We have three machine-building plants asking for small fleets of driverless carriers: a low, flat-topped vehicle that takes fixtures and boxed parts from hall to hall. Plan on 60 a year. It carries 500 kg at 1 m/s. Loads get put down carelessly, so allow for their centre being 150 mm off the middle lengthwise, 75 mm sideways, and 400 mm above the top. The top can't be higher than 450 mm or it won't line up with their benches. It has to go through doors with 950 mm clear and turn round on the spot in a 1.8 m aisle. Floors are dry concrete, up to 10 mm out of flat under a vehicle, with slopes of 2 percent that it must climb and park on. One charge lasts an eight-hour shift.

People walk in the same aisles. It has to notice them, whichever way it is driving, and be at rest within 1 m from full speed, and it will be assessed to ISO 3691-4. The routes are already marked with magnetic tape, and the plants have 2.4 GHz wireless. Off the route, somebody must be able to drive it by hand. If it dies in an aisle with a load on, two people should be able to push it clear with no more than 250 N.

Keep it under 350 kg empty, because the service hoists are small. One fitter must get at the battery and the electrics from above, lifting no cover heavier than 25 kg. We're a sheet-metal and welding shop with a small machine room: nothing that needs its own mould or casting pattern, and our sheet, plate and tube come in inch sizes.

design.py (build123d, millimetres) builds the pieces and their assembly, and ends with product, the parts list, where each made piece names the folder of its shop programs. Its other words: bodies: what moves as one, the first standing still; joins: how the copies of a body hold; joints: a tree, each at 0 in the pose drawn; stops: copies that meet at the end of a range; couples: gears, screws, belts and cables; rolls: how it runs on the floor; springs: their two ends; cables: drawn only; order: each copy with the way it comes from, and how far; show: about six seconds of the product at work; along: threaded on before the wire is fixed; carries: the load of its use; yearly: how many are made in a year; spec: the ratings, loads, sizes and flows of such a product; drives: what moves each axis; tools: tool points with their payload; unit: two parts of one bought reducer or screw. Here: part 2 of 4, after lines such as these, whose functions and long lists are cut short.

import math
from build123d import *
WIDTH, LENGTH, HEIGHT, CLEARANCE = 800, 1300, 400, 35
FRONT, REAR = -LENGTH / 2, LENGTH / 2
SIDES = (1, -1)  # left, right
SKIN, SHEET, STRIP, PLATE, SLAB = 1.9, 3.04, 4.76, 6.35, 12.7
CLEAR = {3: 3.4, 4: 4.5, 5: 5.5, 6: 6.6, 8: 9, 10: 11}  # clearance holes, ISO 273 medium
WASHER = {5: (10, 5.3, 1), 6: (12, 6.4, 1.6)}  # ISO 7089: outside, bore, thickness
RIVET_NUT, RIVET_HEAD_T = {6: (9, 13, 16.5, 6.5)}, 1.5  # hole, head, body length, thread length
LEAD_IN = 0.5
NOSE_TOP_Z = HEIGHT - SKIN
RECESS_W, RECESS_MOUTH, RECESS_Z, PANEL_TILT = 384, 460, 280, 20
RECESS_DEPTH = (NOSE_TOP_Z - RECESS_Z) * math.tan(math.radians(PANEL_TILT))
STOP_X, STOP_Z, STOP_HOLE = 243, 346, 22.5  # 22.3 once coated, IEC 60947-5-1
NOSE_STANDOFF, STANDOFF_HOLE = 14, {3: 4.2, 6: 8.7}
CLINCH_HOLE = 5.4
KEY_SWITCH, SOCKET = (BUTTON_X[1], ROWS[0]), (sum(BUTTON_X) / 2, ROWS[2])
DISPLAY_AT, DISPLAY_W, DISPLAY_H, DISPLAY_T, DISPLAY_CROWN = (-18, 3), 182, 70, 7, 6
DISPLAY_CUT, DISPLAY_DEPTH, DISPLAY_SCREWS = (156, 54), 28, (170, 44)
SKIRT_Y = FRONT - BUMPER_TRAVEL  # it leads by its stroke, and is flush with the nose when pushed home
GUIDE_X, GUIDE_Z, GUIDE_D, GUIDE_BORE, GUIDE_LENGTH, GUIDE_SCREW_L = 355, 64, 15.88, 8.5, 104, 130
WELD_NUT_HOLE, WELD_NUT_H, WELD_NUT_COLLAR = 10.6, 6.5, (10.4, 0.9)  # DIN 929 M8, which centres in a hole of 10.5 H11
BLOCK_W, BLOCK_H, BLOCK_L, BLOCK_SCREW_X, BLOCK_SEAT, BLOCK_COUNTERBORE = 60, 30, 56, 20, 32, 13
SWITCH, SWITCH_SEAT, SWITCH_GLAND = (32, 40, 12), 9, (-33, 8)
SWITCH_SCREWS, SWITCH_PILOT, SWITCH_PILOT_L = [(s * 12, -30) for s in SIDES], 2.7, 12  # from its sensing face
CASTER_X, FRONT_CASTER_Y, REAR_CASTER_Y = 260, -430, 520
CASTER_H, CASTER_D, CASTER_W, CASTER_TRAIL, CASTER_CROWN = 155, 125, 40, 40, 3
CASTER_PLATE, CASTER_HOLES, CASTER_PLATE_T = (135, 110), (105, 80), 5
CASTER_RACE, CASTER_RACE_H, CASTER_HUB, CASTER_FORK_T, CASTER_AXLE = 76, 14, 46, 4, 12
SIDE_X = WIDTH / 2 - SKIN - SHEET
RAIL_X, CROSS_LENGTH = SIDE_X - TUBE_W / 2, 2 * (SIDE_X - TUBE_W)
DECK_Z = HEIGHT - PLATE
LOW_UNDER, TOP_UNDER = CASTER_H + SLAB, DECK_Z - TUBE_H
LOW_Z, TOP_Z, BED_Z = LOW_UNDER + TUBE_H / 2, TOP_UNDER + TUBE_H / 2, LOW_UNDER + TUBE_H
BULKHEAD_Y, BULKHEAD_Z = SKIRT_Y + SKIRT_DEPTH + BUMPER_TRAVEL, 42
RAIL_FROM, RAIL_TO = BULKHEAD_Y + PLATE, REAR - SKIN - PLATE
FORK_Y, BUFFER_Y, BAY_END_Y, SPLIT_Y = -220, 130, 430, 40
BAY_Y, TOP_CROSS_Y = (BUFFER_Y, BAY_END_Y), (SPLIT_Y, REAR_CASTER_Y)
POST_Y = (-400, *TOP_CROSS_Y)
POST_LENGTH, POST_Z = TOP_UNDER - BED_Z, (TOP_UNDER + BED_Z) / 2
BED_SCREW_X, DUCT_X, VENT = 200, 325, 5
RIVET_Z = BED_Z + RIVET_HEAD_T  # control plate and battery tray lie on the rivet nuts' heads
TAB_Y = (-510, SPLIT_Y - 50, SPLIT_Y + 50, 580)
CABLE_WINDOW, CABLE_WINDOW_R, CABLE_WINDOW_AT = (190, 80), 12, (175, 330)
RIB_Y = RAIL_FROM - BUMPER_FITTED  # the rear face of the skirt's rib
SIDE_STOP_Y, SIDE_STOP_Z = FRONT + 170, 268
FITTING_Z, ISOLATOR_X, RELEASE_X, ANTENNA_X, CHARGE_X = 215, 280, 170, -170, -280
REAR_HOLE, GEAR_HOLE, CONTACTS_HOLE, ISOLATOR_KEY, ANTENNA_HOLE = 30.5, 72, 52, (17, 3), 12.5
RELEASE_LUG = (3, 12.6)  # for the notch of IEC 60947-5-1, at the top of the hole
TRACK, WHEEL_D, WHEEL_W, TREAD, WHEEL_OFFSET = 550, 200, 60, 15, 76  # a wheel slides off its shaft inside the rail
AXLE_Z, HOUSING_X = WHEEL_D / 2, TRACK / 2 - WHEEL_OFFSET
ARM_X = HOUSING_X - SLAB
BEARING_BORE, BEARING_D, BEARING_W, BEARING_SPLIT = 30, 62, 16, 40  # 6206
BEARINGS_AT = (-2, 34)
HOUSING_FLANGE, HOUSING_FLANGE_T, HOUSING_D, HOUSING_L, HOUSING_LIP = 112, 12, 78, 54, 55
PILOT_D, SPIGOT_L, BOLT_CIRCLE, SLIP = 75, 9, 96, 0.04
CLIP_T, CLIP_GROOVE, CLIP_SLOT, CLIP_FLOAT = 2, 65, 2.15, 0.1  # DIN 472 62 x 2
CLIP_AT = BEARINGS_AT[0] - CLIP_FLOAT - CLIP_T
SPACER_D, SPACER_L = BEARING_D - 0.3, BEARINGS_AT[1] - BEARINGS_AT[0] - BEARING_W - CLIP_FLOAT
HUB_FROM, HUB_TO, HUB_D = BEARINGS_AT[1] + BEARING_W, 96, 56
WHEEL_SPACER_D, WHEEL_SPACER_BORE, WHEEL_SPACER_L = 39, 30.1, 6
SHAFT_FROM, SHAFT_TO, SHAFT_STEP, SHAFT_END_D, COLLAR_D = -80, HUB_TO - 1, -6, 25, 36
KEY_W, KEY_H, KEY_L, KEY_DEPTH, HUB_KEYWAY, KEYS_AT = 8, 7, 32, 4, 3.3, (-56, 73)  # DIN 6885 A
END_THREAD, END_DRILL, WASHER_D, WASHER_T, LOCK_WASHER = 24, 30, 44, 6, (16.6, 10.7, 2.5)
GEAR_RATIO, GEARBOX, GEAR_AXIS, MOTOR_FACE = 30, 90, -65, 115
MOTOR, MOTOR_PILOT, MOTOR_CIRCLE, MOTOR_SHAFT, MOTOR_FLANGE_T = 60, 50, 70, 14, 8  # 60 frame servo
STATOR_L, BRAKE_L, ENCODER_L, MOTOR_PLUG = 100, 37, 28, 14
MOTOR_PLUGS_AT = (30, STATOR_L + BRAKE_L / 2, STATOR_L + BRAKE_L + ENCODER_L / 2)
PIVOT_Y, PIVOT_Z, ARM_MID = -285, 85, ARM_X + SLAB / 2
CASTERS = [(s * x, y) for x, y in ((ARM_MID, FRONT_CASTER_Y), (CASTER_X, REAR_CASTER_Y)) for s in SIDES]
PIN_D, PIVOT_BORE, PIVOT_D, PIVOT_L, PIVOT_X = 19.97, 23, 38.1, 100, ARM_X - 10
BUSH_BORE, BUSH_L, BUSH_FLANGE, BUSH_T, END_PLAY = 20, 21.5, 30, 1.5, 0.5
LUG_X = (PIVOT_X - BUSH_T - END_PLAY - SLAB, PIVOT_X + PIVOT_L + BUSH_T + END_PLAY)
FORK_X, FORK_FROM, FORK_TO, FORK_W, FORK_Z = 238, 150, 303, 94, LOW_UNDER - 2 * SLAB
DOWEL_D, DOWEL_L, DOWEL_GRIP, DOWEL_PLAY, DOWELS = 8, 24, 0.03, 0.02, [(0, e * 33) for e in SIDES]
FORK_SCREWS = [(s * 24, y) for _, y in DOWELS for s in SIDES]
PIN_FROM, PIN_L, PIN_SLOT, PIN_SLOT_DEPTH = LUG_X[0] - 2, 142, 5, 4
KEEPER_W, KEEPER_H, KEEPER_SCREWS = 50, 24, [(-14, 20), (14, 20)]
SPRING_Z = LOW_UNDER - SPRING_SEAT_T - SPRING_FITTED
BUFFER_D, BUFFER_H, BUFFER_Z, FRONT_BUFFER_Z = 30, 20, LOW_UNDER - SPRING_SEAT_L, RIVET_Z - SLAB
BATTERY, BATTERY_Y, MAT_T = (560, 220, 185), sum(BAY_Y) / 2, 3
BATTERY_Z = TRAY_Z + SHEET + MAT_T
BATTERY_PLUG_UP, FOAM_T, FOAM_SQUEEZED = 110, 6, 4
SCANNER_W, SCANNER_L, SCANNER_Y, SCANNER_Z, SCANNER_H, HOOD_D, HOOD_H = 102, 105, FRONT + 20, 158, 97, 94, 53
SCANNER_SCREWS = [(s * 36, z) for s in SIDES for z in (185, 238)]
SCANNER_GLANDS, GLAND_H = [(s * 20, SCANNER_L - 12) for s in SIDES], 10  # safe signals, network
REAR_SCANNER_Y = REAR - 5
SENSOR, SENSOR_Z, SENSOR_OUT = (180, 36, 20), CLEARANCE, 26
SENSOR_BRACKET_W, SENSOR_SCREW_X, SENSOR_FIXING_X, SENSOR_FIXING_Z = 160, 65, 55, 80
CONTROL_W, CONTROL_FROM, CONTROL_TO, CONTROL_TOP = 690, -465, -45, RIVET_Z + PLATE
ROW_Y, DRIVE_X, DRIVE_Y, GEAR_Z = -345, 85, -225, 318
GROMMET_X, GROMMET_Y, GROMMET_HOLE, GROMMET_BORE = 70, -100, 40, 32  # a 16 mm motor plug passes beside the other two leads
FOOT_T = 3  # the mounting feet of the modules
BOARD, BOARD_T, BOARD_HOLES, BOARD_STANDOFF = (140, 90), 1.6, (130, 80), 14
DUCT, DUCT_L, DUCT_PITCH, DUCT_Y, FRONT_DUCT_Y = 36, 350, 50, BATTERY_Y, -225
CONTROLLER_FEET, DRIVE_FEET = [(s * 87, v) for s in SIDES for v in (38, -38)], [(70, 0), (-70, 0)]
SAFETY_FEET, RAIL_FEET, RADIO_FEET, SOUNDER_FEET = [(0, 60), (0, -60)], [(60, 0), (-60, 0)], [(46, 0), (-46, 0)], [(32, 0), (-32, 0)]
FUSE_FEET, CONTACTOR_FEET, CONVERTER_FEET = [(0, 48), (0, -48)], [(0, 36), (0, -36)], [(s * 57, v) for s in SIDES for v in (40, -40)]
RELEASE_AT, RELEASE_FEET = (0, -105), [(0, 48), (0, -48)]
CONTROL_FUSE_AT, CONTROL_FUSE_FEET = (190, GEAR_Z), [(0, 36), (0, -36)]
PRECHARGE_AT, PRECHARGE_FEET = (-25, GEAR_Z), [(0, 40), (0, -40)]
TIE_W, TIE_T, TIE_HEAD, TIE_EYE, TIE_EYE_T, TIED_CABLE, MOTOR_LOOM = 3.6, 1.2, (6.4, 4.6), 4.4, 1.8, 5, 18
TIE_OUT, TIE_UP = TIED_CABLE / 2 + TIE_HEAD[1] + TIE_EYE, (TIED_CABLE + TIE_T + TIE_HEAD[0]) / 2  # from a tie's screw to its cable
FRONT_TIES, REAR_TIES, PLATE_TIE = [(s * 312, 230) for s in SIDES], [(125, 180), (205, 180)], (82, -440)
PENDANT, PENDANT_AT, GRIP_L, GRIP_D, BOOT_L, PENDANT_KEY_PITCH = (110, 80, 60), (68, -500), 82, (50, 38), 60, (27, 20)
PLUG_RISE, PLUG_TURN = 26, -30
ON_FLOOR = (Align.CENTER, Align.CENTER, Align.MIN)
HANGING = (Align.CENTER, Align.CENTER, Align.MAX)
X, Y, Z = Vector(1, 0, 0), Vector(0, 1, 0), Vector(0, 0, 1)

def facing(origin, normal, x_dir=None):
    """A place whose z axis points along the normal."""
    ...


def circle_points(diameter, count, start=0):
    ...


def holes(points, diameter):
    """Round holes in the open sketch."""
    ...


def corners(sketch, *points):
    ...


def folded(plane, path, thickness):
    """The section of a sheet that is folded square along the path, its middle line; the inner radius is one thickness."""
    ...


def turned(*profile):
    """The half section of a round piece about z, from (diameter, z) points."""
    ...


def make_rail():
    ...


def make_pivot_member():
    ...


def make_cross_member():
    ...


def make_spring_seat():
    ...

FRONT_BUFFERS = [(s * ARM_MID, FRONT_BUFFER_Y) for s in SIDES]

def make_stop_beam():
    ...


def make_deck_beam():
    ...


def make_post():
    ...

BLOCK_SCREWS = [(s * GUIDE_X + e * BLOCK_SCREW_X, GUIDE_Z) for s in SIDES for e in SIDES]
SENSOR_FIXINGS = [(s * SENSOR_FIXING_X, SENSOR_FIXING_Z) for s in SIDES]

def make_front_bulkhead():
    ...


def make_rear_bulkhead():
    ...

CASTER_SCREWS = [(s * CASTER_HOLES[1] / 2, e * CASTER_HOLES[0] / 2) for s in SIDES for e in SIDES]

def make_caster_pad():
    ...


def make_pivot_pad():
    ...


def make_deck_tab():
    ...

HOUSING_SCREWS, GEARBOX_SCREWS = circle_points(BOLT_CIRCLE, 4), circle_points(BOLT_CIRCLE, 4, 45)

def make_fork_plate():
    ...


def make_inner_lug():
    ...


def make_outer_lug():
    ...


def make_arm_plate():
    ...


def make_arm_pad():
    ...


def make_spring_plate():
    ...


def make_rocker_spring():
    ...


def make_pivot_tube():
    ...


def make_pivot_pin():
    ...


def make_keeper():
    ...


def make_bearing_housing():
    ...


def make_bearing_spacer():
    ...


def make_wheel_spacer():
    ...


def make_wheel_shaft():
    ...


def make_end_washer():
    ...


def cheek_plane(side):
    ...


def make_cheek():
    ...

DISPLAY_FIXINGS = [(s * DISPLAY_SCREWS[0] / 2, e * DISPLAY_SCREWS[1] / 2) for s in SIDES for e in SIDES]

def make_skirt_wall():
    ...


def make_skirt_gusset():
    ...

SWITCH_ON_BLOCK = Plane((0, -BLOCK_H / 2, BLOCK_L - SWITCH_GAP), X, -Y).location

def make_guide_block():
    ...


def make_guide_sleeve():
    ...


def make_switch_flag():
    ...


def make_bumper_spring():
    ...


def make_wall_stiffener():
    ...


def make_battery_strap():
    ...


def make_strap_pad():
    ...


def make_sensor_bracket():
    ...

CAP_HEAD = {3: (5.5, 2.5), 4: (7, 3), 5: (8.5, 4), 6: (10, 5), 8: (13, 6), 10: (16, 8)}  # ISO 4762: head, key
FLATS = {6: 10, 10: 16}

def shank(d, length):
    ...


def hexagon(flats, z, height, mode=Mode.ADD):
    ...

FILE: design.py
def make_cap_screw(d, length):
    head, key = CAP_HEAD[d]
    with BuildPart() as screw:
        Cylinder(head / 2, d, align=ON_FLOOR)
        chamfer(screw.edges().group_by(Axis.Z)[-1], d / 10)
        shank(d, length)
        hexagon(key, d, -0.55 * d, Mode.SUBTRACT)
    return screw.part


def make_button_screw(d, length):
    with BuildPart() as screw:
        revolve(turned((0, 0), (1.9 * d, 0), (1.9 * d, 0.08 * d), (1.7 * d, 0.25 * d), (0.8 * d, 0.55 * d), (0, 0.55 * d)), Axis.Z)
        shank(d, length)
        hexagon(0.625 * d, 0.55 * d, -0.33 * d, Mode.SUBTRACT)
    return screw.part


def make_countersunk_screw(d, length):
    with BuildPart() as screw:
        Cone(d / 2, 1.12 * d, 0.62 * d, align=HANGING)
        shank(d, length)
        hexagon(0.625 * d, 0, -0.44 * d, Mode.SUBTRACT)
    return screw.part


def make_hex_bolt(d, length):
    with BuildPart() as bolt:
        hexagon(FLATS[d], 0, 0.64 * d)
        shank(d, length)
    return bolt.part


def make_nut(d, flats, height):
    with BuildPart() as nut:
        hexagon(flats, 0, height)
        Hole(d / 2)
    return nut.part


def make_weld_nut():
    with BuildPart() as nut:  # DIN 929 M8, as welded
        hexagon(14, 0, WELD_NUT_H - WELD_NUT_COLLAR[1])
        Cylinder(WELD_NUT_COLLAR[0] / 2, WELD_NUT_COLLAR[1], align=HANGING)
        Hole(8 / 2)
    return nut.part


def make_tapping_screw(d, length):
    with BuildPart() as screw:
        revolve(turned((0, -length), (0.2 * d, -length), (d, 0.8 * d - length), (d, 0), (1.9 * d, 0), (1.9 * d, 0.48 * d), (1.3 * d, 0.83 * d), (0, 0.83 * d)), Axis.Z)
        with Locations((0, 0, 0.83 * d)), PolarLocations(0, 2, angular_range=180):
            Box(d, 0.25 * d, 0.45 * d, align=HANGING, mode=Mode.SUBTRACT)
    return screw.part


def make_dowel():
    with BuildPart() as dowel:
        Cylinder(DOWEL_D / 2, DOWEL_L, align=ON_FLOOR)
        chamfer(dowel.edges().filter_by(GeomType.CIRCLE), DOWEL_D / 10)
    return dowel.part


def make_flange_nut():
    with BuildPart() as nut:  # DIN 6923 M6
        hexagon(FLATS[6], 0, 6)
        Cylinder(14.2 / 2, 1.1, align=ON_FLOOR)
        Hole(6 / 2)
    return nut.part


def make_ring(outside, bore, height):
    """A washer, a standoff or one ring of a bearing."""
    with BuildPart() as ring:
        Cylinder(outside / 2, height, align=ON_FLOOR)
        Hole(bore / 2)
    return ring.part


def make_ring_nut(d, outside, height):
    with BuildPart() as nut:
        with BuildSketch():
            Circle(outside / 2)
            with PolarLocations(outside / 2, 12):
                Circle(outside / 20, mode=Mode.SUBTRACT)
            Circle(d / 2, mode=Mode.SUBTRACT)
        extrude(amount=height)
    return nut.part


def make_stud(d, length):
    with BuildPart() as stud:
        Cylinder(d / 2, length, align=ON_FLOOR)
        chamfer(stud.edges().group_by(Axis.Z)[-1], 0.6)
    return stud.part


def make_clinch_nut():
    with BuildPart() as nut:
        Cylinder(7.9 / 2, 2, align=ON_FLOOR)
        Cylinder(CLINCH_HOLE / 2, 0.9, align=HANGING)
        Hole(4 / 2)
    return nut.part


def make_rivet_nut(d):
    body, head, length, threaded = RIVET_NUT[d]
    with BuildPart() as nut:  # as sold; setting folds its neck behind the tube's wall
        Cylinder(head / 2, RIVET_HEAD_T, align=ON_FLOOR)
        Cylinder(body / 2, length, align=HANGING)
        chamfer(nut.edges().group_by(Axis.Z)[0], 0.4)
        Hole(d / 2)
        with Locations((0, 0, threaded - length)):
            Cylinder(d / 2 + 0.5, length, align=ON_FLOOR, mode=Mode.SUBTRACT)
    return nut.part


def make_pivot_bush():
    with BuildPart() as bush:  # as it sits in its H7 seat; free, it is 0.035 to 0.075 larger
        Cylinder(BUSH_FLANGE / 2, BUSH_T, align=ON_FLOOR)
        Cylinder(PIVOT_BORE / 2, BUSH_L - BUSH_T, align=HANGING)
        chamfer(bush.edges().group_by(Axis.Z)[0], 0.4)
        Hole(BUSH_BORE / 2 + 0.02)
    return bush.part


def make_key():
    with BuildPart() as key:
        with BuildSketch():
            SlotOverall(KEY_L, KEY_W)
        extrude(amount=KEY_H)
    return key.part


def make_circlip():
    with BuildPart() as clip:
        with BuildSketch():
            Circle(CLIP_GROOVE / 2)
            with Locations((0, -1.1)):
                Circle(CLIP_GROOVE / 2 - 4.4, mode=Mode.SUBTRACT)
            with Locations((-6.5, -28), (6.5, -28)):
                Circle(3)
                Circle(1.25, mode=Mode.SUBTRACT)
            Rectangle(8.1, CLIP_GROOVE, align=(Align.CENTER, Align.MAX), mode=Mode.SUBTRACT)
        extrude(amount=CLIP_T)
    return clip.part


def make_buffer_plate():
    with BuildPart() as plate:
        Cylinder(BUFFER_D / 2, 2, align=ON_FLOOR)
        shank(8, 20)
    return plate.part


def make_buffer_rubber():
    with BuildPart() as rubber:
        with Locations((0, 0, 2)):
            Cone(BUFFER_D / 2, 0.4 * BUFFER_D, BUFFER_H - 2, align=ON_FLOOR)
    return rubber.part


def make_grommet():
    with BuildPart() as grommet:
        revolve(turned((GROMMET_BORE, -3), (GROMMET_HOLE + 2, -3), (GROMMET_HOLE + 4, 0), (GROMMET_HOLE, 0), (GROMMET_HOLE, PLATE),
                       (GROMMET_HOLE + 6, PLATE), (GROMMET_HOLE + 6, PLATE + 3), (GROMMET_BORE, PLATE + 3)), Axis.Z)
    return grommet.part


def make_edge_trim():
    def window(wider):
        with BuildSketch() as outline:
            RectangleRounded(CABLE_WINDOW[0] + 2 * wider, CABLE_WINDOW[1] + 2 * wider, CABLE_WINDOW_R + wider)
        return outline.sketch

    with BuildPart() as trim:  # a U section, laid round a cable window
        extrude(window(6), amount=PLATE / 2 + 1.5, both=True)
        extrude(window(7), amount=PLATE / 2, both=True, mode=Mode.SUBTRACT)
        extrude(window(0), amount=PLATE / 2, both=True)
        extrude(window(-2), amount=PLATE, both=True, mode=Mode.SUBTRACT)
    return trim.part


def make_cable_tie(bundle, width, eye=False):
    """Closed round a bundle that runs along y."""
    r, (length, height) = bundle / 2, TIE_HEAD
    with BuildPart() as tie:
        with Locations((-r - TIE_T / 2, 0, -r - height / 2)):
            Box(length, width, height)
            fillet(tie.edges().filter_by(Axis.Z), length / 5)
            fillet(tie.faces().sort_by(Axis.Z)[0].edges(), TIE_T / 3)
            Box(2 * TIE_T, TIE_W + 0.6, height, mode=Mode.SUBTRACT)
            Box(TIE_T, TIE_W, height)  # the tail, cut flush
        with BuildSketch(Plane.XZ):
            for size, mode in ((r + TIE_T, Mode.ADD), (r, Mode.SUBTRACT)):
                Circle(size, mode=mode)
                Rectangle(size, size, align=(Align.MAX, Align.MAX), mode=mode)
        extrude(amount=TIE_W / 2, both=True)
        if eye:
            with BuildSketch(Plane((-TIE_UP, 0, -TIE_OUT), Y, X)):
                Circle(TIE_EYE)
                Rectangle(1.4 * TIE_EYE, TIE_EYE + 1, align=(Align.CENTER, Align.MIN))
                holes([(0, 0)], TIE_EYE)
            extrude(amount=TIE_EYE_T)
    return tie.part


# ---------------------------------------------------------------- casters and drive units, as sold

CASTER_AXLE_AT = Location((-CASTER_TRAIL, 0, CASTER_D / 2 - CASTER_H), (90, 0, 0))
FORK_TOP = -CASTER_PLATE_T - CASTER_RACE_H


def make_caster_plate():
    with BuildPart() as plate:
        with BuildSketch():
            RectangleRounded(*CASTER_PLATE, 12)
            with GridLocations(*CASTER_HOLES, 2, 2):
                Circle(CLEAR[10] / 2, mode=Mode.SUBTRACT)
        extrude(amount=-CASTER_PLATE_T)
        race, under = -CASTER_PLATE_T - CASTER_RACE_H / 2 + 0.2, FORK_TOP - CASTER_FORK_T - 0.2  # upper race and riveted king pin
        revolve(turned((0, -CASTER_PLATE_T), (56, -CASTER_PLATE_T), (70, race), (16, race), (16, under), (24, under), (18, under - 4), (0, under - 4)), Axis.Z)
    return plate.part


def make_caster_fork():
    axle, outside = CASTER_D / 2 - CASTER_H, CASTER_HUB / 2 + CASTER_FORK_T
    leg, crown = outside - CASTER_FORK_T / 2, FORK_TOP - CASTER_FORK_T / 2
    with BuildPart() as fork:
        extrude(folded(Plane.YZ, [(-leg, -CASTER_H), (-leg, crown), (leg, crown), (leg, -CASTER_H)], CASTER_FORK_T), amount=CASTER_D, both=True)
        with BuildSketch(Plane.XZ) as side:
            toe = [(-CASTER_TRAIL - 20, axle - 16), (-CASTER_TRAIL + 12, axle - 16)]
            Polygon(*toe, (CASTER_RACE / 2, FORK_TOP - 14), (CASTER_RACE / 2, FORK_TOP), (-CASTER_RACE / 2 - 4, FORK_TOP), align=None)
            fillet(corners(side, *toe), 12)
        extrude(amount=CASTER_D, both=True, mode=Mode.INTERSECT)
        with Locations((0, 0, FORK_TOP)):  # lower race
            Cone(CASTER_RACE / 2, 35, CASTER_RACE_H / 2, align=ON_FLOOR)
            Cylinder(16.2 / 2, 2 * CASTER_RACE_H, mode=Mode.SUBTRACT)
        with Locations(CASTER_AXLE_AT):
            Cylinder(CASTER_AXLE / 2, 2 * outside)
        for s in SIDES:  # axle head and nut
            with BuildSketch(Plane((-CASTER_TRAIL, s * outside, axle), X, s * Y)):
                RegularPolygon(9, 6, major_radius=False)
            extrude(amount=4.5)
    return fork.part


def make_caster_wheel():
    shoulder, half = CASTER_D / 2 - CASTER_CROWN, CASTER_W / 2
    with BuildPart() as wheel:
        with BuildSketch(Plane(CASTER_AXLE_AT.position, X, Z)):  # the crowned tread scrubs little as it swivels
            with BuildLine():
                Polyline((shoulder, -half), (0, -half), (0, half), (shoulder, half))
                ThreePointArc((shoulder, half), (CASTER_D / 2, 0), (shoulder, -half))
            make_face()
        revolve(axis=Axis(CASTER_AXLE_AT.position, Y))
        with Locations(CASTER_AXLE_AT):
            with Locations((0, 0, CASTER_W / 2), (0, 0, -CASTER_W / 2)):
                Cylinder(0.35 * CASTER_D, 0.6 * CASTER_W, mode=Mode.SUBTRACT)
            Cylinder(20, CASTER_HUB - 0.4)
            Cylinder(CASTER_AXLE / 2 + 0.1, CASTER_HUB, mode=Mode.SUBTRACT)
    return wheel.part


def make_wheel_centre():
    rim, web = WHEEL_D - 2 * TREAD, (WHEEL_OFFSET - 5, WHEEL_OFFSET + 5)
    inner, outer, hub = WHEEL_OFFSET - WHEEL_W / 2, WHEEL_OFFSET + WHEEL_W / 2, HUB_FROM + WHEEL_SPACER_L
    with BuildPart() as centre:
        revolve(turned((BEARING_BORE + 1, hub), (HUB_D, hub), (HUB_D + 4, web[0]),
                       (rim - 24, web[0]), (rim - 16, inner), (rim, inner), (rim, outer), (rim - 16, outer), (rim - 24, web[1]), (HUB_D + 4, web[1]),
                       (HUB_D, HUB_TO), (BEARING_BORE, HUB_TO), (BEARING_BORE, hub + LEAD_IN)), Axis.Z)
        Box(BEARING_BORE / 2 + HUB_KEYWAY, KEY_W, 2 * HUB_TO, align=(Align.MIN, Align.CENTER, Align.CENTER), mode=Mode.SUBTRACT)
        with PolarLocations(52, 6):
            Hole(11)
    return centre.part


def make_wheel_tread():
    with BuildPart() as tread:
        with Locations((0, 0, WHEEL_OFFSET)):
            Cylinder(WHEEL_D / 2, WHEEL_W)
        fillet(tread.edges().filter_by(GeomType.CIRCLE), 5)
        Hole(WHEEL_D / 2 - TREAD)
    return tread.part


INPUT = facing((0, 0, GEAR_AXIS), -X)  # the input shaft's axis, toward the motor
MOTOR_SCREWS = circle_points(MOTOR_CIRCLE, 4, 45)
CLAMP_D, CLAMP_L, CLAMP_SLIT, CLAMP_SEAT = 40, 14, 1.5, 6
CLAMP = facing((-13, 0, MOTOR_FACE - 12), Y)  # the screw that draws the input hub onto the motor's shaft


def make_gearbox_case():
    with BuildPart() as case:
        with BuildSketch():
            RectangleRounded(GEARBOX, GEARBOX, 8)
            holes(GEARBOX_SCREWS, 8)  # M8
        extrude(amount=-12)
        Cylinder(39, 20, align=HANGING)
        Cylinder((PILOT_D - SLIP) / 2, 3, align=ON_FLOOR)
        with BuildSketch(Plane.XY.offset(GEAR_AXIS)):
            RectangleRounded(GEARBOX, GEARBOX, 12)
        extrude(amount=GEARBOX / 2, both=True)
        with Locations(INPUT):  # planetary stage
            Cylinder(29, MOTOR_FACE, align=ON_FLOOR)
            with Locations((0, 0, GEARBOX / 2)):
                Cylinder(39, 45, align=ON_FLOOR)
        with BuildSketch(Plane(INPUT).offset(MOTOR_FACE)):
            RectangleRounded(MOTOR + 2, MOTOR + 2, 5)
            holes(MOTOR_SCREWS, 5)  # M5
        extrude(amount=-12)
        with Locations((0, 0, GEAR_AXIS)):
            Cylinder(38, 66, mode=Mode.SUBTRACT)
        Hole(40.1 / 2)
        with Locations(INPUT):
            Cylinder(26.1 / 2, MOTOR_FACE, align=ON_FLOOR, mode=Mode.SUBTRACT)
            with Locations((0, 0, MOTOR_FACE)):
                Cylinder(MOTOR_PILOT / 2, 4, align=HANGING, mode=Mode.SUBTRACT)
                Cylinder(CLAMP_D / 2 + 2, CLAMP_L + 6, align=HANGING, mode=Mode.SUBTRACT)
            with Locations(CLAMP):
                Cylinder(5, MOTOR, align=ON_FLOOR, mode=Mode.SUBTRACT)
    return case.part


def make_gearbox_output():
    end = GEAR_AXIS - GEARBOX / 2
    with BuildPart() as output:  # hollow shaft with its crown wheel
        revolve(turned((SHAFT_END_D, end), (40, end), (40, GEAR_AXIS - 32.8), (74, GEAR_AXIS - 32.8), (74, GEAR_AXIS - 13.5), (48, GEAR_AXIS - 9.5), (40, GEAR_AXIS - 9.5),
                       (40, GEAR_AXIS + 28), (50, GEAR_AXIS + 28), (50, GEAR_AXIS + 32.8), (40, GEAR_AXIS + 32.8), (40, 0), (SHAFT_END_D + 1, 0), (SHAFT_END_D, -LEAD_IN)), Axis.Z)
        Box(SHAFT_END_D / 2 + HUB_KEYWAY, KEY_W, -2 * end, align=(Align.MIN, Align.CENTER, Align.CENTER), mode=Mode.SUBTRACT)
    return output.part


def make_gearbox_input():
    end, floor = MOTOR_FACE - 5, MOTOR_FACE - 32
    with BuildPart() as shaft:  # pinion, and the slit hub for the motor's shaft
        revolve(turned((0, 24), (17, 24), (25, 37), (26, 40), (26, end - CLAMP_L), (CLAMP_D, end - CLAMP_L), (CLAMP_D, end),
                       (MOTOR_SHAFT, end), (MOTOR_SHAFT, floor), (0, floor)), Axis.Z)
        with Locations((0, 0, floor)):
            Box(MOTOR_SHAFT / 2 + 2.3, 5, end - floor, align=(Align.MIN, Align.CENTER, Align.MIN), mode=Mode.SUBTRACT)
            Box(CLAMP_D, CLAMP_SLIT, end - floor, align=(Align.MAX, Align.CENTER, Align.MIN), mode=Mode.SUBTRACT)
        with Locations(CLAMP * Pos(0, 0, CLAMP_SEAT)):
            Cylinder(9 / 2, CLAMP_D, align=ON_FLOOR, mode=Mode.SUBTRACT)
            Cylinder(CLEAR[5] / 2, CLAMP_SEAT, align=HANGING, mode=Mode.SUBTRACT)
            Hole(5 / 2)  # M5
    return shaft.part


def motor_section(start, length, plug):
    """A length of the motor's body with its plug; the corners are eased for the screws."""
    with BuildSketch(Plane.XY.offset(start)) as outline:
        Rectangle(MOTOR, MOTOR)
        chamfer(outline.vertices(), 18)
    extrude(outline.sketch, amount=length)
    with Locations(facing((0, MOTOR / 2, plug), Y)):
        Cylinder(8, MOTOR_PLUG, align=ON_FLOOR)


def make_motor_stator():
    with BuildPart() as stator:
        with BuildSketch():
            RectangleRounded(MOTOR, MOTOR, 5)
            holes(MOTOR_SCREWS, CLEAR[5])
        extrude(amount=MOTOR_FLANGE_T)
        Cylinder((MOTOR_PILOT - SLIP) / 2, 3, align=HANGING)
        motor_section(0, STATOR_L, MOTOR_PLUGS_AT[0])
        with Locations((0, 0, STATOR_L / 2)):
            Cylinder(31 / 2, 70.4, mode=Mode.SUBTRACT)
        Hole(MOTOR_SHAFT / 2 + 0.03)
    return stator.part


def make_motor_rotor():
    with BuildPart() as rotor:
        with Locations((0, 0, -30)):
            Cylinder((MOTOR_SHAFT - 0.02) / 2, 30 + MOTOR_PLUGS_AT[2], align=ON_FLOOR)
            Box(MOTOR_SHAFT / 2 + 2, 5, 22, align=(Align.MIN, Align.CENTER, Align.MIN))  # its key
        for z, d, length in ((STATOR_L / 2, 30, 70), (MOTOR_PLUGS_AT[1], 46, 4), (MOTOR_PLUGS_AT[2], 36, 1.5)):  # magnets, brake disc, code disc
            with Locations((0, 0, z)):
                Cylinder(d / 2, length)
    return rotor.part


def make_motor_brake():
    with BuildPart() as brake:
        motor_section(STATOR_L, BRAKE_L, MOTOR_PLUGS_AT[1])
        with Locations((0, 0, MOTOR_PLUGS_AT[1])):
            Cylinder(48 / 2, 4.4, mode=Mode.SUBTRACT)
        Hole(MOTOR_SHAFT / 2 + 0.5)
    return brake.part


def make_motor_encoder():
    with BuildPart() as encoder:
        motor_section(STATOR_L + BRAKE_L, ENCODER_L, MOTOR_PLUGS_AT[2])
        with Locations((0, 0, STATOR_L + BRAKE_L)):
            Cylinder(44 / 2, ENCODER_L - 5, align=ON_FLOOR, mode=Mode.SUBTRACT)
    return encoder.part


# ---------------------------------------------------------------- controls, as sold

STOP_DEPTH, SIDE_STOP_DEPTH, CONTROL_DEPTH = 47, 52, 34
CONTACTS, CONTACT_PITCH = 3, 10  # a stop has two for the safety relay, and one in the brake release's loop


def make_stop_body():
    with BuildPart() as body:  # for a 22.3 hole
        Cylinder(29.5 / 2, 11, align=ON_FLOOR)
        fillet(body.edges().group_by(Axis.Z)[-1], 1.2)
        Cylinder(22 / 2, 13, align=HANGING)
        with Locations((0, 0, 11)):
            Hole(18.3 / 2, 5.8)
    return body.part


def make_stop_head():
    with BuildPart() as head:
        with Locations((0, 0, 39)):
            Cylinder(40 / 2, 19, align=HANGING)
        fillet(head.edges().group_by(Axis.Z)[-1], 9.5)
        fillet(head.edges().group_by(Axis.Z)[0], 1.5)
        with Locations((0, 0, 10.2)):
            Cylinder(18 / 2, 12, align=ON_FLOOR)
    return head.part


def make_contact_blocks(depth):
    with BuildPart() as blocks:
        with BuildSketch(Plane.XY.offset(-13)):
            RectangleRounded(29.5, 29.5, 2)
        extrude(amount=-6)
        with Locations((0, 0, -19)), GridLocations(CONTACT_PITCH, 0, CONTACTS, 1):
            Box(CONTACT_PITCH - 0.3, 38, depth - 19, align=HANGING)
        with Locations((0, 0, -depth)):  # terminal screws
            with GridLocations(CONTACT_PITCH, 28, CONTACTS, 2):
                Cylinder(3.2, 4, mode=Mode.SUBTRACT)
    return blocks.part


def make_side_stop_cap():
    with BuildPart() as cap:
        with Locations((0, 0, 11)):
            Cylinder(24 / 2, 10, align=ON_FLOOR)
        fillet(cap.edges().group_by(Axis.Z)[-1], 4)
        with Locations((0, 0, 11)):
            Cylinder(18 / 2, 5, align=HANGING)
    return cap.part


def make_release_body():
    with BuildPart() as body:
        add(make_stop_body())
        Box(*RELEASE_LUG, SKIN - 0.4, align=(Align.CENTER, Align.MAX, Align.MAX))
    return body.part


def make_release_lock():
    with BuildPart() as lock:  # its key is out, and kept for service
        with Locations((0, 0, 11)):
            Cylinder(24 / 2, 2, align=ON_FLOOR)
            chamfer(lock.edges().group_by(Axis.Z)[-1], 0.6)
            Cylinder(18 / 2, 5, align=HANGING)
            Box(2, 8, 8, mode=Mode.SUBTRACT)  # the keyway
    return lock.part


def make_control_body():
    """Collar and threaded barrel of a 16 mm lamp or button."""
    with BuildPart() as body:
        Cylinder(20 / 2, 2.5, align=ON_FLOOR)
        Cylinder(16 / 2, CONTROL_DEPTH, align=HANGING)
        with Locations((0, 0, 2.5)):
            Hole(12 / 2, 5)
        with Locations((-9, 0, -CONTROL_DEPTH), (9, 0, -CONTROL_DEPTH)):  # terminal bays
            Box(12, 10, 8, align=ON_FLOOR, mode=Mode.SUBTRACT)
    return body.part


def make_lens(height, rounding):
    with BuildPart() as lens:
        with Locations((0, 0, 2.5)):
            Cylinder(17 / 2, height, align=ON_FLOOR)
            Cylinder(12 / 2, 4, align=HANGING)
        fillet(lens.edges().group_by(Axis.Z)[-1], rounding)
    return lens.part


def make_key_switch():
    with BuildPart() as switch:
        add(make_control_body())
        with Locations((0, 0, 7)):
            Cylinder(15 / 2, 10, align=HANGING)
        with BuildSketch(Plane.YZ):  # the key's bow
            with Locations((0, 15)):
                RectangleRounded(16, 18, 5)
            holes([(0, 19)], 4)
        extrude(amount=1, both=True)
    return switch.part


def make_pendant_socket():
    with BuildPart() as socket:
        with BuildSketch():
            RectangleRounded(28, 34, 5)
        extrude(amount=3)
        Cylinder(16 / 2, 13, align=ON_FLOOR)
        Cylinder(16 / 2, 20, align=HANGING)
        with Locations((0, 0, 13)):
            Hole(13.2 / 2, 10)
    return socket.part


def make_pendant_plug():
    with BuildPart() as plug:  # angled, with a screwed ring
        revolve(turned((0, 4), (13, 4), (13, 13), (16, 13), (16, 5), (21, 5), (21, 16), (18, 16), (18, PLUG_RISE + 6), (14, PLUG_RISE + 9), (0, PLUG_RISE + 9)), Axis.Z)
        with Locations(facing((0, 0, PLUG_RISE), Y)):
            Cylinder(15 / 2, 18, align=ON_FLOOR)
    return plug.part


def crowned(width, low, high):
    """A rectangle whose top edge arches."""
    with BuildSketch() as outline:
        with BuildLine():
            Polyline((-width / 2, high), (-width / 2, low), (width / 2, low), (width / 2, high))
            ThreePointArc((width / 2, high), (0, high + DISPLAY_CROWN), (-width / 2, high))
        make_face()
        fillet(outline.vertices(), 4)
    return outline.sketch


def make_display_case():
    with BuildPart() as case:
        extrude(crowned(DISPLAY_W, -DISPLAY_H / 2, DISPLAY_H / 2), amount=DISPLAY_T, dir=Z)
        chamfer(case.edges().group_by(Axis.Z)[-1], 1)
        Box(DISPLAY_CUT[0] - 2, DISPLAY_CUT[1] - 2, DISPLAY_DEPTH, align=HANGING)
        with Locations(*DISPLAY_FIXINGS):  # M3
            Cylinder(3 / 2, DISPLAY_T - 1, align=ON_FLOOR, mode=Mode.SUBTRACT)
    return case.part


def make_display_window():
    with BuildPart() as window:
        extrude(crowned(DISPLAY_W - 10, 6, DISPLAY_H / 2 - 4), amount=0.8, dir=Z)
    return window.part


def make_pad(width, height, thickness, rounding):
    """A screen, a key or a face plate."""
    with BuildPart() as pad:
        with BuildSketch():
            RectangleRounded(width, height, rounding)
        extrude(amount=thickness)
    return pad.part


def make_scanner_case():
    with BuildPart() as case:
        with BuildSketch(Plane.XY.offset(SCANNER_Z)) as plan:
            Rectangle(SCANNER_W, SCANNER_L, align=(Align.CENTER, Align.MIN))
            fillet(plan.vertices().group_by(Axis.Y)[0], 10)
        extrude(amount=SCANNER_H)
        plugs(SCANNER_GLANDS, SCANNER_Z + SCANNER_H, 14, GLAND_H)
        with Locations(*[facing((x, SCANNER_L, z), Y) for x, z in SCANNER_SCREWS]):
            Hole(5 / 2, 10)  # M5
    return case.part


def make_scanner_hood():
    with BuildPart() as hood:
        with Locations((0, SCANNER_L / 2, SCANNER_Z)):
            Cone(HOOD_D / 2 - 3, HOOD_D / 2 + 2, HOOD_H, align=HANGING)
        fillet(hood.edges().group_by(Axis.Z)[0], 2)
    return hood.part


def make_scanner_bezel():
    with BuildPart() as bezel:
        with BuildSketch():
            RectangleRounded(78, 36, 7)
            RectangleRounded(71, 29, 4, mode=Mode.SUBTRACT)
        extrude(amount=1.5)
    return bezel.part


def make_pendant_case():
    with BuildPart() as case:
        Box(*PENDANT, align=HANGING)
        fillet(case.edges(), 5)
        for x, size in ((PENDANT[0] / 2 - 1, GRIP_D[0]), (PENDANT[0] / 2 + GRIP_L, GRIP_D[1])):
            with BuildSketch(Plane((x, 0, -PENDANT[2] / 2), Y, X)):
                RectangleRounded(size, size - 4, 10)
        loft()
    return case.part


def make_pendant_guard():
    with BuildPart() as guard:
        extrude(folded(Plane.XY, [(0, 35), (-22, 35), (-22, -35), (0, -35)], 5), amount=6, both=True)
    return guard.part


def make_pendant_stop():
    with BuildPart() as stop:
        Cylinder(9, 6, align=ON_FLOOR)
        with Locations((0, 0, 6)):
            Cylinder(15, 9, align=ON_FLOOR)
        fillet(stop.edges().group_by(Axis.Z)[-1], 4)
    return stop.part


def make_pendant_boot():
    with BuildPart() as boot:
        Cone(13, 8, BOOT_L, align=ON_FLOOR)
    return boot.part


# ---------------------------------------------------------------- electrical units, as sold

def foot(width, length, points):
    """The flange by which a unit is screwed down."""
    with BuildSketch() as outline:
        RectangleRounded(width, length, 4)
        holes(points, CLEAR[4])
    extrude(outline.sketch, amount=FOOT_T)


def plugs(points, height, diameter, length):
    with Locations(*[(x, y, height) for x, y in points]):
        Cylinder(diameter / 2, length, align=ON_FLOOR)


CONTROLLER_PLUGS, CONTROLLER_H = [(25 * k - 12.5, v) for v in (-28, 28) for k in range(-2, 4)], 58
SAFETY_PLUGS, SAFETY_H = [*[(11 * k - 5.5, v) for v in (-42, -14, 14, 42) for k in range(-2, 4)], (-11, 0), (11, 0)], 66
RELEASE_PLUGS = [*[(s * 18, v) for v in (-26, 0, 26) for s in SIDES], (0, 13), (0, -13)]  # from the drives; key and supply; to the brakes; from the safety relay
RELEASE_H = 70
PRECHARGE_PLUGS, PRECHARGE_H = [(0, 22), (0, 8), (0, -22)], 46  # across the second contactor; coil
RAIL_PLUGS, RAIL_H = [(13 * k - 6.5, v) for v in (-16, 16) for k in range(-3, 5)], 48
DRIVE_PLUGS, DRIVE_H, DRIVE_OUT, DRIVE_OUT_Z = [(20 * k - 10, -34) for k in range(-2, 4)], 52, 56, 24
CONVERTER_PLUGS, CONVERTER_H = [(0, 35), (30, 35), (0, -35)], 46  # 48 V minus, 48 V plus, 24 V out
FUSE_STUDS, CONTROL_FUSE_PLUGS, FUSE_H = [(0, 28), (0, -28)], [(0, 22), (0, -22)], 38
CONTACTOR_STUDS, CONTACTOR_H = [(14, 0), (-14, 0), (0, -18), (0, 18)], 72  # in, out, coil, mirror contact
ISOLATOR_STUDS, ISOLATOR_DEPTH = [(14, 0), (-14, 0)], 62
RADIO_PLUGS, RADIO_H = [(-22, 0), (22, 0)], 40


def make_controller():
    with BuildPart() as unit:
        foot(190, 100, CONTROLLER_FEET)
        Box(158, 100, CONTROLLER_H - 14, align=ON_FLOOR)
        with Locations(*[(0, 7 * k, CONTROLLER_H - 14) for k in range(-2, 3)]):  # cooling ribs
            Box(150, 2.5, 8, align=ON_FLOOR)
        plugs(CONTROLLER_PLUGS, CONTROLLER_H - 14, 15, 14)
    return unit.part


def make_servo_drive():
    with BuildPart() as unit:
        foot(152, 92, DRIVE_FEET)
        Box(126, 92, DRIVE_H - 10, align=ON_FLOOR)
        with Locations(*[(12 * k - 6, 10, DRIVE_H - 10) for k in range(-4, 6)]):  # cooling ribs
            Box(3, 64, 8, align=ON_FLOOR)
        with Locations(*[(x, y, DRIVE_H - 10) for x, y in DRIVE_PLUGS]):  # CAN in, 48 V, 24 V, enable, encoder out, CAN out
            Box(16, 14, 10, align=ON_FLOOR)
        with Locations((0, DRIVE_OUT, DRIVE_OUT_Z)):  # encoder, motor and brake
            Box(50, 10, 16, align=(Align.CENTER, Align.MAX, Align.CENTER))
    return unit.part


def make_safety_relay():
    with BuildPart() as unit:
        foot(76, 132, SAFETY_FEET)
        Box(76, 104, SAFETY_H - 6, align=ON_FLOOR)
        plugs(SAFETY_PLUGS, SAFETY_H - 6, 8, 6)
    return unit.part


def make_release_unit():
    with BuildPart() as unit:
        foot(70, 108, RELEASE_FEET)
        Box(70, 82, RELEASE_H - 8, align=ON_FLOOR)
        plugs(RELEASE_PLUGS, RELEASE_H - 8, 10, 8)
    return unit.part


def make_precharge_unit():
    with BuildPart() as unit:
        foot(40, 92, PRECHARGE_FEET)
        Box(40, 66, PRECHARGE_H - 8, align=ON_FLOOR)
        plugs(PRECHARGE_PLUGS, PRECHARGE_H - 8, 8, 8)
    return unit.part

def make_terminal_rail():
    with BuildPart() as unit:
        foot(134, 35, RAIL_FEET)
        with Locations(*[(x, 0, FOOT_T) for x, _ in RAIL_PLUGS[:8]]):
            Box(12.4, 52, RAIL_H - FOOT_T, align=ON_FLOOR)
    return unit.part


def make_radio():
    with BuildPart() as unit:
        foot(104, 70, RADIO_FEET)
        Box(80, 70, RADIO_H - 10, align=ON_FLOOR)
        plugs(RADIO_PLUGS, RADIO_H - 10, 12, 10)
    return unit.part


def make_sounder():
    with BuildPart() as unit:
        foot(76, 20, SOUNDER_FEET)
        Cylinder(25, 32, align=ON_FLOOR)
        with Locations((0, 0, 32)):
            Hole(4, 6)
    return unit.part


def make_fuse_holder():
    with BuildPart() as unit:
        foot(36, 108, FUSE_FEET)
        Box(36, 82, FUSE_H - 16, align=ON_FLOOR)
        Box(20, 30, FUSE_H - 6, align=ON_FLOOR)  # the fuse link
        plugs(FUSE_STUDS, FUSE_H - 16, 13, 16)
    return unit.part


def make_control_fuse():
    with BuildPart() as unit:
        foot(18, 84, CONTROL_FUSE_FEET)
        Box(18, 58, FUSE_H - 8, align=ON_FLOOR)
        plugs(CONTROL_FUSE_PLUGS, FUSE_H - 8, 8, 8)
    return unit.part


def make_contactor():
    with BuildPart() as unit:
        foot(26, 86, CONTACTOR_FEET)
        Cylinder(27, CONTACTOR_H - 12, align=ON_FLOOR)
        plugs(CONTACTOR_STUDS, CONTACTOR_H - 12, 12, 12)
    return unit.part


def make_converter():
    with BuildPart() as unit:
        foot(126, 100, CONVERTER_FEET)
        Box(100, 100, CONVERTER_H - 10, align=ON_FLOOR)
        with Locations(*[(0, 8 * k, CONVERTER_H - 10) for k in range(-2, 3)]):  # cooling ribs
            Box(96, 3, 8, align=ON_FLOOR)
        plugs(CONVERTER_PLUGS, CONVERTER_H - 10, 12, 10)
    return unit.part


def make_isolator_body():
    with BuildPart() as body:
        with Locations((0, 0, -SKIN)):
            Cylinder(30, ISOLATOR_DEPTH - 12 - SKIN, align=HANGING)
            Cylinder(30 / 2, 10, align=ON_FLOOR)
            Box(*ISOLATOR_KEY, SKIN - 0.4, align=(Align.MIN, Align.CENTER, Align.MIN))
        Cylinder(12.2 / 2, 20, mode=Mode.SUBTRACT)
        with Locations((0, 0, -8)):
            Cylinder(20.4 / 2, 4.2, mode=Mode.SUBTRACT)
        plugs(ISOLATOR_STUDS, -ISOLATOR_DEPTH, 12, 12)
    return body.part


def make_isolator_knob():
    with BuildPart() as knob:
        with Locations((0, 0, 10 - SKIN)):
            Cylinder(14, 4, align=ON_FLOOR)
            Box(7, 27, 18, align=ON_FLOOR)
            Cylinder(12 / 2, 18, align=HANGING)
        with Locations((0, 0, -8)):  # the cam that works the contacts
            Cylinder(20 / 2, 4)
    return knob.part


def make_charge_socket():
    with BuildPart() as socket:
        Cylinder(21, 8, align=ON_FLOOR)
        Cylinder(30 / 2, 36, align=HANGING)
        with Locations((0, 0, 8)):
            with PolarLocations(7, 3):
                Hole(2.5, 20)
    return socket.part


def make_antenna():
    with BuildPart() as antenna:
        Cylinder(24, 14, align=ON_FLOOR)
        fillet(antenna.edges().group_by(Axis.Z)[-1], 8)
        Cylinder(12 / 2, 14, align=HANGING)
    return antenna.part


def make_battery():
    with BuildPart() as pack:
        with BuildSketch():
            RectangleRounded(*BATTERY[:2], 8)
        extrude(amount=BATTERY[2])
        chamfer(pack.edges().group_by(Axis.Z)[-1], 3)
        with Locations(*[(s * BATTERY[0] / 2, 0, BATTERY[2] - 40) for s in SIDES]):  # grips
            Box(40, 110, 30, mode=Mode.SUBTRACT)
        with Locations(facing((0, BATTERY[1] / 2, BATTERY_PLUG_UP), Y)):  # power socket, charge and data plugs
            Box(48, 22, 40, mode=Mode.SUBTRACT)
            plugs([(-90, 0), (90, 0)], 0, 18, 12)
    return pack.part


def make_battery_plug():
    with BuildPart() as plug:
        with Locations((0, 0, -20)):
            Box(48, 22, 64, align=ON_FLOOR)
    return plug.part


def make_guide_sensor():
    with BuildPart() as sensor:
        Box(*SENSOR, align=HANGING)
        fillet(sensor.edges().filter_by(Axis.Z), 4)
        with Locations(*[(s * SENSOR_SCREW_X, 0) for s in SIDES]):
            Hole(4 / 2, 10)  # M4
    return sensor.part


def make_proximity_switch():
    with BuildPart() as switch:  # its sensing face lies on y = 0
        Box(*SWITCH, align=(Align.CENTER, Align.MAX, Align.MIN))
        plugs([(0, SWITCH_GLAND[0])], SWITCH[2], 8, SWITCH_GLAND[1])
        with Locations((0, 0, SWITCH[2])), Locations(*SWITCH_SCREWS):
            CounterBoreHole(3.8 / 2, 7 / 2, SWITCH[2] - SWITCH_SEAT)
    return switch.part


def make_duct():
    with BuildPart() as duct:
        Box(DUCT, DUCT_L, DUCT, align=ON_FLOOR)
        with Locations((0, 0, 2)):
            Box(DUCT - 4, DUCT_L, DUCT, align=ON_FLOOR, mode=Mode.SUBTRACT)
        with Locations((0, 0, 10)), GridLocations(0, DUCT_PITCH / 2, 1, 13):
            Box(DUCT, 8, DUCT, align=ON_FLOOR, mode=Mode.SUBTRACT)
        with GridLocations(0, DUCT_PITCH, 1, DUCT_L // DUCT_PITCH):
            Hole(CLEAR[4] / 2)
    return duct.part


# ---------------------------------------------------------------- places

FLIP = Rot(180, 0, 0)


def upright(y):
    """A plate that is drawn in x and z, from y toward the front."""
    return facing((0, y, 0), -Y)


def outward(side, x, y, z):
    return facing((side * x, y, z), side * X, side * Y)


def handed(side, x, y, z):
    return Pos(side * x, y, z) * Rot(0, 0, 90 - 90 * side)


def axle(side, z=0):
    return facing((side * (HOUSING_X + z), 0, AXLE_Z), side * X)


def across(side, x, y, z):
    """A slab that stands lengthwise, from x outward, the same way round on both sides."""
    return facing((side * (x + SLAB / 2) - SLAB / 2, y, z), X)


def spots(place, points, z=0):
    return [place * Pos(x, y, z) for x, y in points]


def cheek_place(side):
    plane = cheek_plane(side)
    return plane.location * Pos(0, 0, 0 if plane.z_dir.Y > 0 else -SKIN)


NOSE, SKIRT = Pos(0, FRONT, 0), Pos(0, SKIRT_Y, 0)
PANEL = Pos(0, FRONT + SKIN + RECESS_DEPTH / 2, (RECESS_Z + NOSE_TOP_Z) / 2) * Rot(90 - PANEL_TILT, 0, 0) * Pos(0, 0, SKIN)
DISPLAY = PANEL * Pos(*DISPLAY_AT)
PENDANT_FACE = facing((*PENDANT_AT, HEIGHT + PENDANT[1] / 2), -Y)
PENDANT_PLUG = PANEL * Pos(*SOCKET) * Rot(0, 0, PLUG_TURN)
PENDANT_BOOT = PENDANT_FACE * facing((PENDANT[0] / 2 + GRIP_L, 0, -PENDANT[2] / 2), X)
PENDANT_END = PENDANT_FACE * Pos(-PENDANT[0] / 2, 0, -PENDANT[2] / 2)
PENDANT_KEYS = [(u * PENDANT_KEY_PITCH[0], v * PENDANT_KEY_PITCH[1]) for u in (-1, 0, 1) for v in (-1, 0, 1)]
STOPS = [facing((s * STOP_X, y, STOP_Z), way) for y, way in ((FRONT, -Y), (REAR, Y)) for s in SIDES]
SIDE_STOPS = [outward(s, WIDTH / 2, SIDE_STOP_Y, SIDE_STOP_Z) for s in SIDES]
CASTER_PLACES = [Pos(x, y, CASTER_H) * Rot(0, 0, -90) for x, y in CASTERS]
GEARBOXES = [axle(s, -SLAB) for s in SIDES]
MOTORS = [gearbox * INPUT * Pos(0, 0, MOTOR_FACE) for gearbox in GEARBOXES]
PIVOTS = [handed(s, FORK_X, FORK_Y, FORK_Z) for s in SIDES]
SPRINGS = [Pos(s * ARM_MID, BUFFER_Y, SPRING_Z) for s in SIDES]
BUFFERS = [*[Pos(s * ARM_MID, BUFFER_Y, BUFFER_Z) * FLIP for s in SIDES], *[Pos(x, y, FRONT_BUFFER_Z) * FLIP for x, y in FRONT_BUFFERS]]
GUIDES = [facing((s * GUIDE_X, RIB_Y, GUIDE_Z), Y) for s in SIDES]
BLOCKS = [facing((s * GUIDE_X, RAIL_FROM, GUIDE_Z), Y) for s in SIDES]
SWITCHES = [block * SWITCH_ON_BLOCK for block in BLOCKS]
SENSOR_BRACKETS = [handed(e, 0, y, SENSOR_Z + SENSOR[2]) for e, y in zip(SIDES, (RAIL_FROM, RAIL_TO))]
SCANNERS = [handed(e, 0, y, 0) for e, y in zip(SIDES, (SCANNER_Y, REAR_SCANNER_Y))]
CONTROL, POWER = Pos(0, 0, CONTROL_TOP), upright(RAIL_TO)
BOARD_PLACE = Pos(0, ROW_Y, RIVET_Z + BOARD_STANDOFF)
PACK = Pos(0, BATTERY_Y, BATTERY_Z)
PACK_FACE = PACK * facing((0, BATTERY[1] / 2, BATTERY_PLUG_UP), Y)
ISOLATOR, RELEASE_SWITCH, ANTENNA, CHARGE = [facing((x, REAR, FITTING_Z), Y) for x in (ISOLATOR_X, RELEASE_X, ANTENNA_X, CHARGE_X)]
BEHIND_SKIN = Pos(0, 0, -SKIN) * FLIP
SENSOR_BOLTS = [facing((x, y + e * SHEET, z), e * Y) for e, y in zip(SIDES, (RAIL_FROM, RAIL_TO)) for x, z in SENSOR_FIXINGS]
BLOCK_BOLTS = [facing((x, RAIL_FROM + BLOCK_SEAT, z), Y) for x, z in BLOCK_SCREWS]
TIES = [*[facing((x, RAIL_FROM, z), Y, -s * X) for s, (x, z) in zip(SIDES, FRONT_TIES)], *[facing((x, RAIL_TO, z), -Y, -Z) for x, z in REAR_TIES],
        facing((*PLATE_TIE, CONTROL_TOP), Z, -X)]

if __name__ == "__main__":
    rail, deck_beam, post, caster_pad, pivot_pad, deck_tab = make_rail(), make_deck_beam(), make_post(), make_caster_pad(), make_pivot_pad(), make_deck_tab()
    cross_member, spring_seat, spring_plate, rocker_spring = make_cross_member(), make_spring_seat(), make_spring_plate(), make_rocker_spring()
    fork_plate, inner_lug, outer_lug, dowel = make_fork_plate(), make_inner_lug(), make_outer_lug(), make_dowel()
    arm_plate, pivot_tube, arm_pad, pivot_pin, keeper = make_arm_plate(), make_pivot_tube(), make_arm_pad(), make_pivot_pin(), make_keeper()
    housing, shaft, end_washer, key, circlip = make_bearing_housing(), make_wheel_shaft(), make_end_washer(), make_key(), make_circlip()
    wheel_spacer = make_wheel_spacer()
    scanner_case, scanner_hood, scanner_bezel = make_scanner_case(), make_scanner_hood(), make_scanner_bezel()
    bearing_spacer, skirt_gusset, wall_stiffener = make_bearing_spacer(), make_skirt_gusset(), make_wall_stiffener()
    inner_ring, outer_ring = make_ring(BEARING_SPLIT, BEARING_BORE, BEARING_W), make_ring(BEARING_D, BEARING_SPLIT + 0.1, BEARING_W)
    pivot_bush, strap_pad, edge_trim = make_pivot_bush(), make_strap_pad(), make_edge_trim()
    loom_tie, eye_tie = make_cable_tie(MOTOR_LOOM, 6.2), make_cable_tie(TIED_CABLE, 2 * TIE_EYE, eye=True)
    washer, lock_washer, rivet_nut = {d: make_ring(*sizes) for d, sizes in WASHER.items()}, make_ring(*LOCK_WASHER), make_rivet_nut(6)
    wheel_centre, wheel_tread, buffer_plate, buffer_rubber = make_wheel_centre(), make_wheel_tread(), make_buffer_plate(), make_buffer_rubber()
    gearbox_case, gearbox_input, gearbox_output = make_gearbox_case(), make_gearbox_input(), make_gearbox_output()
    stator, rotor, brake, encoder = make_motor_stator(), make_motor_rotor(), make_motor_brake(), make_motor_encoder()
    caster_plate, caster_fork, caster_wheel = make_caster_plate(), make_caster_fork(), make_caster_wheel()
    guide_block, guide_sleeve, bumper_spring, switch_flag = make_guide_block(), make_guide_sleeve(), make_bumper_spring(), make_switch_flag()
    cheek, strap, sensor_bracket, guide_sensor = make_cheek(), make_battery_strap(), make_sensor_bracket(), make_guide_sensor()
    stop_body, stop_head, stop_blocks = make_stop_body(), make_stop_head(), make_contact_blocks(STOP_DEPTH)
    side_stop_cap, side_stop_blocks, proximity_switch = make_side_stop_cap(), make_contact_blocks(SIDE_STOP_DEPTH), make_proximity_switch()
    control_body, lens, button_cap = make_control_body(), make_lens(6.5, 4), make_lens(4, 1)
    display_key, pendant_key = make_pad(13, 9, 1, 2), make_pad(15, 13, 3, 3)
    servo_drive, contactor, duct, grommet = make_servo_drive(), make_contactor(), make_duct(), make_grommet()
    cap = {size: make_cap_screw(*size) for size in ((3, 6), (4, 6), (4, 8), (4, 10), (5, 8), (5, 10), (5, 16), (6, 12), (6, 16), (6, 25), (6, 40),
                                                    (8, 20), (8, 35), (8, GUIDE_SCREW_L), (10, 16), (10, 25))}
    button_screw, rear_screw, deck_screw, switch_screw = make_button_screw(4, 8), make_button_screw(6, 8), make_countersunk_screw(8, 16), make_tapping_screw(3.5, 19)
    end_screw, side_stud, guide_nut = make_hex_bolt(10, 25), make_stud(6, 16), make_weld_nut()
    wall_nut, fine_nut, clinch_nut = make_flange_nut(), make_nut(12, 17, 4), make_clinch_nut()
    small_ring_nut, stop_nut, large_ring_nut = make_ring_nut(16, 21, 4), make_ring_nut(22, 29, 6), make_ring_nut(30, 38, 6)
    nose_standoff, board_standoff = make_ring(STANDOFF_HOLE[6], 6, NOSE_STANDOFF), make_ring(STANDOFF_HOLE[3], 3, BOARD_STANDOFF)

    assembly = Compound(children=[
        *[Pos(s * RAIL_X, (RAIL_FROM + RAIL_TO) / 2, z) * Rot(0, 0, 90) * rail for z in (LOW_Z, TOP_Z) for s in SIDES],  # Rail
        Pos(0, FORK_Y, LOW_Z) * make_pivot_member(),  # Pivot member-1
        *[Pos(0, y, LOW_Z) * cross_member for y in BAY_Y],  # Cross member
        Pos(0, 0, FRONT_BUFFER_Z) * make_stop_beam(),  # Stop beam-1
        *[Pos(0, y, TOP_Z) * deck_beam for y in TOP_CROSS_Y],  # Deck beam
        *[outward(s, SIDE_X, y, POST_Z) * FLIP * post for s in SIDES for y in POST_Y],  # Post
        upright(RAIL_FROM) * make_front_bulkhead(),  # Front bulkhead-1
        upright(RAIL_TO + PLATE) * make_rear_bulkhead(),  # Rear bulkhead-1
        *[facing((s * CASTER_X, REAR_CASTER_Y, z), s * Z, s * X) * caster_pad for s, z in zip(SIDES, (CASTER_H, LOW_UNDER))],  # Caster pad
        *[place * Pos(0, 0, SLAB) * pivot_pad for place in PIVOTS],  # Pivot pad
        *[handed(s, CROSS_LENGTH / 2, y, DECK_Z - SLAB) * deck_tab for s in SIDES for y in TAB_Y],  # Deck tab
        *[Pos(s * BED_SCREW_X, y, BED_Z) * rivet_nut for y in (FORK_Y, *BAY_Y) for s in SIDES],  # Bed rivet nut
        *[Pos(s * ARM_MID, BUFFER_Y, LOW_UNDER) * FLIP * spring_seat for s in SIDES],  # Spring seat
        *[facing((s * CABLE_WINDOW_AT[0], BULKHEAD_Y + PLATE / 2, CABLE_WINDOW_AT[1]), Y) * edge_trim for s in SIDES],  # Edge trim

        *[place * caster_plate for place in CASTER_PLACES],  # Caster plate
        *[place * caster_fork for place in CASTER_PLACES],  # Caster fork
        *[place * caster_wheel for place in CASTER_PLACES],  # Caster wheel
        *[Pos(x + u, y + v, CASTER_H - CASTER_PLATE_T) * FLIP * cap[10, 16] for x, y in CASTERS for u, v in CASTER_SCREWS],  # Caster screw

        *[place * fork_plate for place in PIVOTS],  # Fork plate
        *[across(s, LUG_X[0], PIVOT_Y, PIVOT_Z) * inner_lug for s in SIDES],  # Inner lug
        *[across(s, LUG_X[1], PIVOT_Y, PIVOT_Z) * outer_lug for s in SIDES],  # Outer lug
        *[place * dowel for pivot in PIVOTS for place in spots(pivot, DOWELS, 2 * SLAB - DOWEL_L)],  # Fork dowel
        *[place * FLIP * cap[10, 25] for pivot in PIVOTS for place in spots(pivot, FORK_SCREWS)],  # Fork screw
        *[across(s, ARM_X, 0, AXLE_Z) * arm_plate for s in SIDES],  # Arm plate
        *[outward(s, PIVOT_X, PIVOT_Y, PIVOT_Z) * pivot_tube for s in SIDES],  # Pivot tube
        *[Pos(x, y, CASTER_H) * arm_pad for x, y in CASTERS[:2]],  # Arm pad
        *[place * Pos(0, 0, -STRIP) * spring_plate for place in SPRINGS],  # Spring plate
        *[place * rocker_spring for place in SPRINGS],  # Rocker spring
        *[outward(s, PIVOT_X, PIVOT_Y, PIVOT_Z) * end * pivot_bush for s in SIDES for end in (FLIP, Pos(0, 0, PIVOT_L))],  # Pivot bush
        *[outward(s, PIN_FROM, PIVOT_Y, PIVOT_Z) * pivot_pin for s in SIDES],  # Pivot pin
        *[outward(s, LUG_X[1] + SLAB, PIVOT_Y, PIVOT_Z) * keeper for s in SIDES],  # Keeper
        *[place * cap[6, 12] for s in SIDES for place in spots(outward(s, LUG_X[1] + SLAB, PIVOT_Y, PIVOT_Z), KEEPER_SCREWS, STRIP)],  # Keeper screw
        *[axle(s) * housing for s in SIDES],  # Bearing housing
        *[place * cap[8, 20] for s in SIDES for place in spots(axle(s), HOUSING_SCREWS, HOUSING_FLANGE_T)],  # Housing screw
        *[place * cap[8, 35] for s in SIDES for place in spots(axle(s), GEARBOX_SCREWS, HOUSING_FLANGE_T)],  # Gearbox screw
        *[axle(s, z) * inner_ring for s in SIDES for z in BEARINGS_AT],  # Bearing inner ring
        *[axle(s, z) * outer_ring for s in SIDES for z in BEARINGS_AT],  # Bearing outer ring
        *[axle(s, BEARINGS_AT[1] - SPACER_L) * bearing_spacer for s in SIDES],  # Bearing spacer
        *[axle(s, CLIP_AT) * circlip for s in SIDES],  # Circlip
        *[axle(s) * shaft for s in SIDES],  # Wheel shaft
        *[axle(s) * facing((d / 2 - KEY_DEPTH, 0, z), X, Z) * key for s in SIDES for z, d in zip(KEYS_AT, (SHAFT_END_D, BEARING_BORE))],  # Key
        *[axle(s, HUB_FROM) * wheel_spacer for s in SIDES],  # Wheel spacer
        *[axle(s) * wheel_centre for s in SIDES],  # Wheel centre
        *[axle(s) * wheel_tread for s in SIDES],  # Wheel tread
        *[axle(s, HUB_TO) * end_washer for s in SIDES],  # End washer
        *[axle(s, HUB_TO + WASHER_T) * lock_washer for s in SIDES],  # Lock washer
        *[axle(s, HUB_TO + WASHER_T + LOCK_WASHER[2]) * end_screw for s in SIDES],  # End screw
        *[place * gearbox_case for place in GEARBOXES],  # Gearbox case
        *[place * gearbox_output for place in GEARBOXES],  # Gearbox output
        *[place * INPUT * gearbox_input for place in GEARBOXES],  # Gearbox input
        *[place * INPUT * CLAMP * Pos(0, 0, CLAMP_SEAT) * cap[5, 16] for place in GEARBOXES],  # Clamp screw
        *[place * stator for place in MOTORS],  # Motor stator
        *[place * rotor for place in MOTORS],  # Motor rotor
        *[place * brake for place in MOTORS],  # Motor brake
        *[place * encoder for place in MOTORS],  # Motor encoder
        *[place * cap[5, 16] for motor in MOTORS for place in spots(motor, MOTOR_SCREWS, MOTOR_FLANGE_T)],  # Motor screw
        *[place * buffer_plate for place in BUFFERS],  # Buffer plate
        *[place * buffer_rubber for place in BUFFERS],  # Buffer rubber

        SKIRT * Pos(0, 0, CLEARANCE) * make_skirt_wall(),  # Skirt wall-1
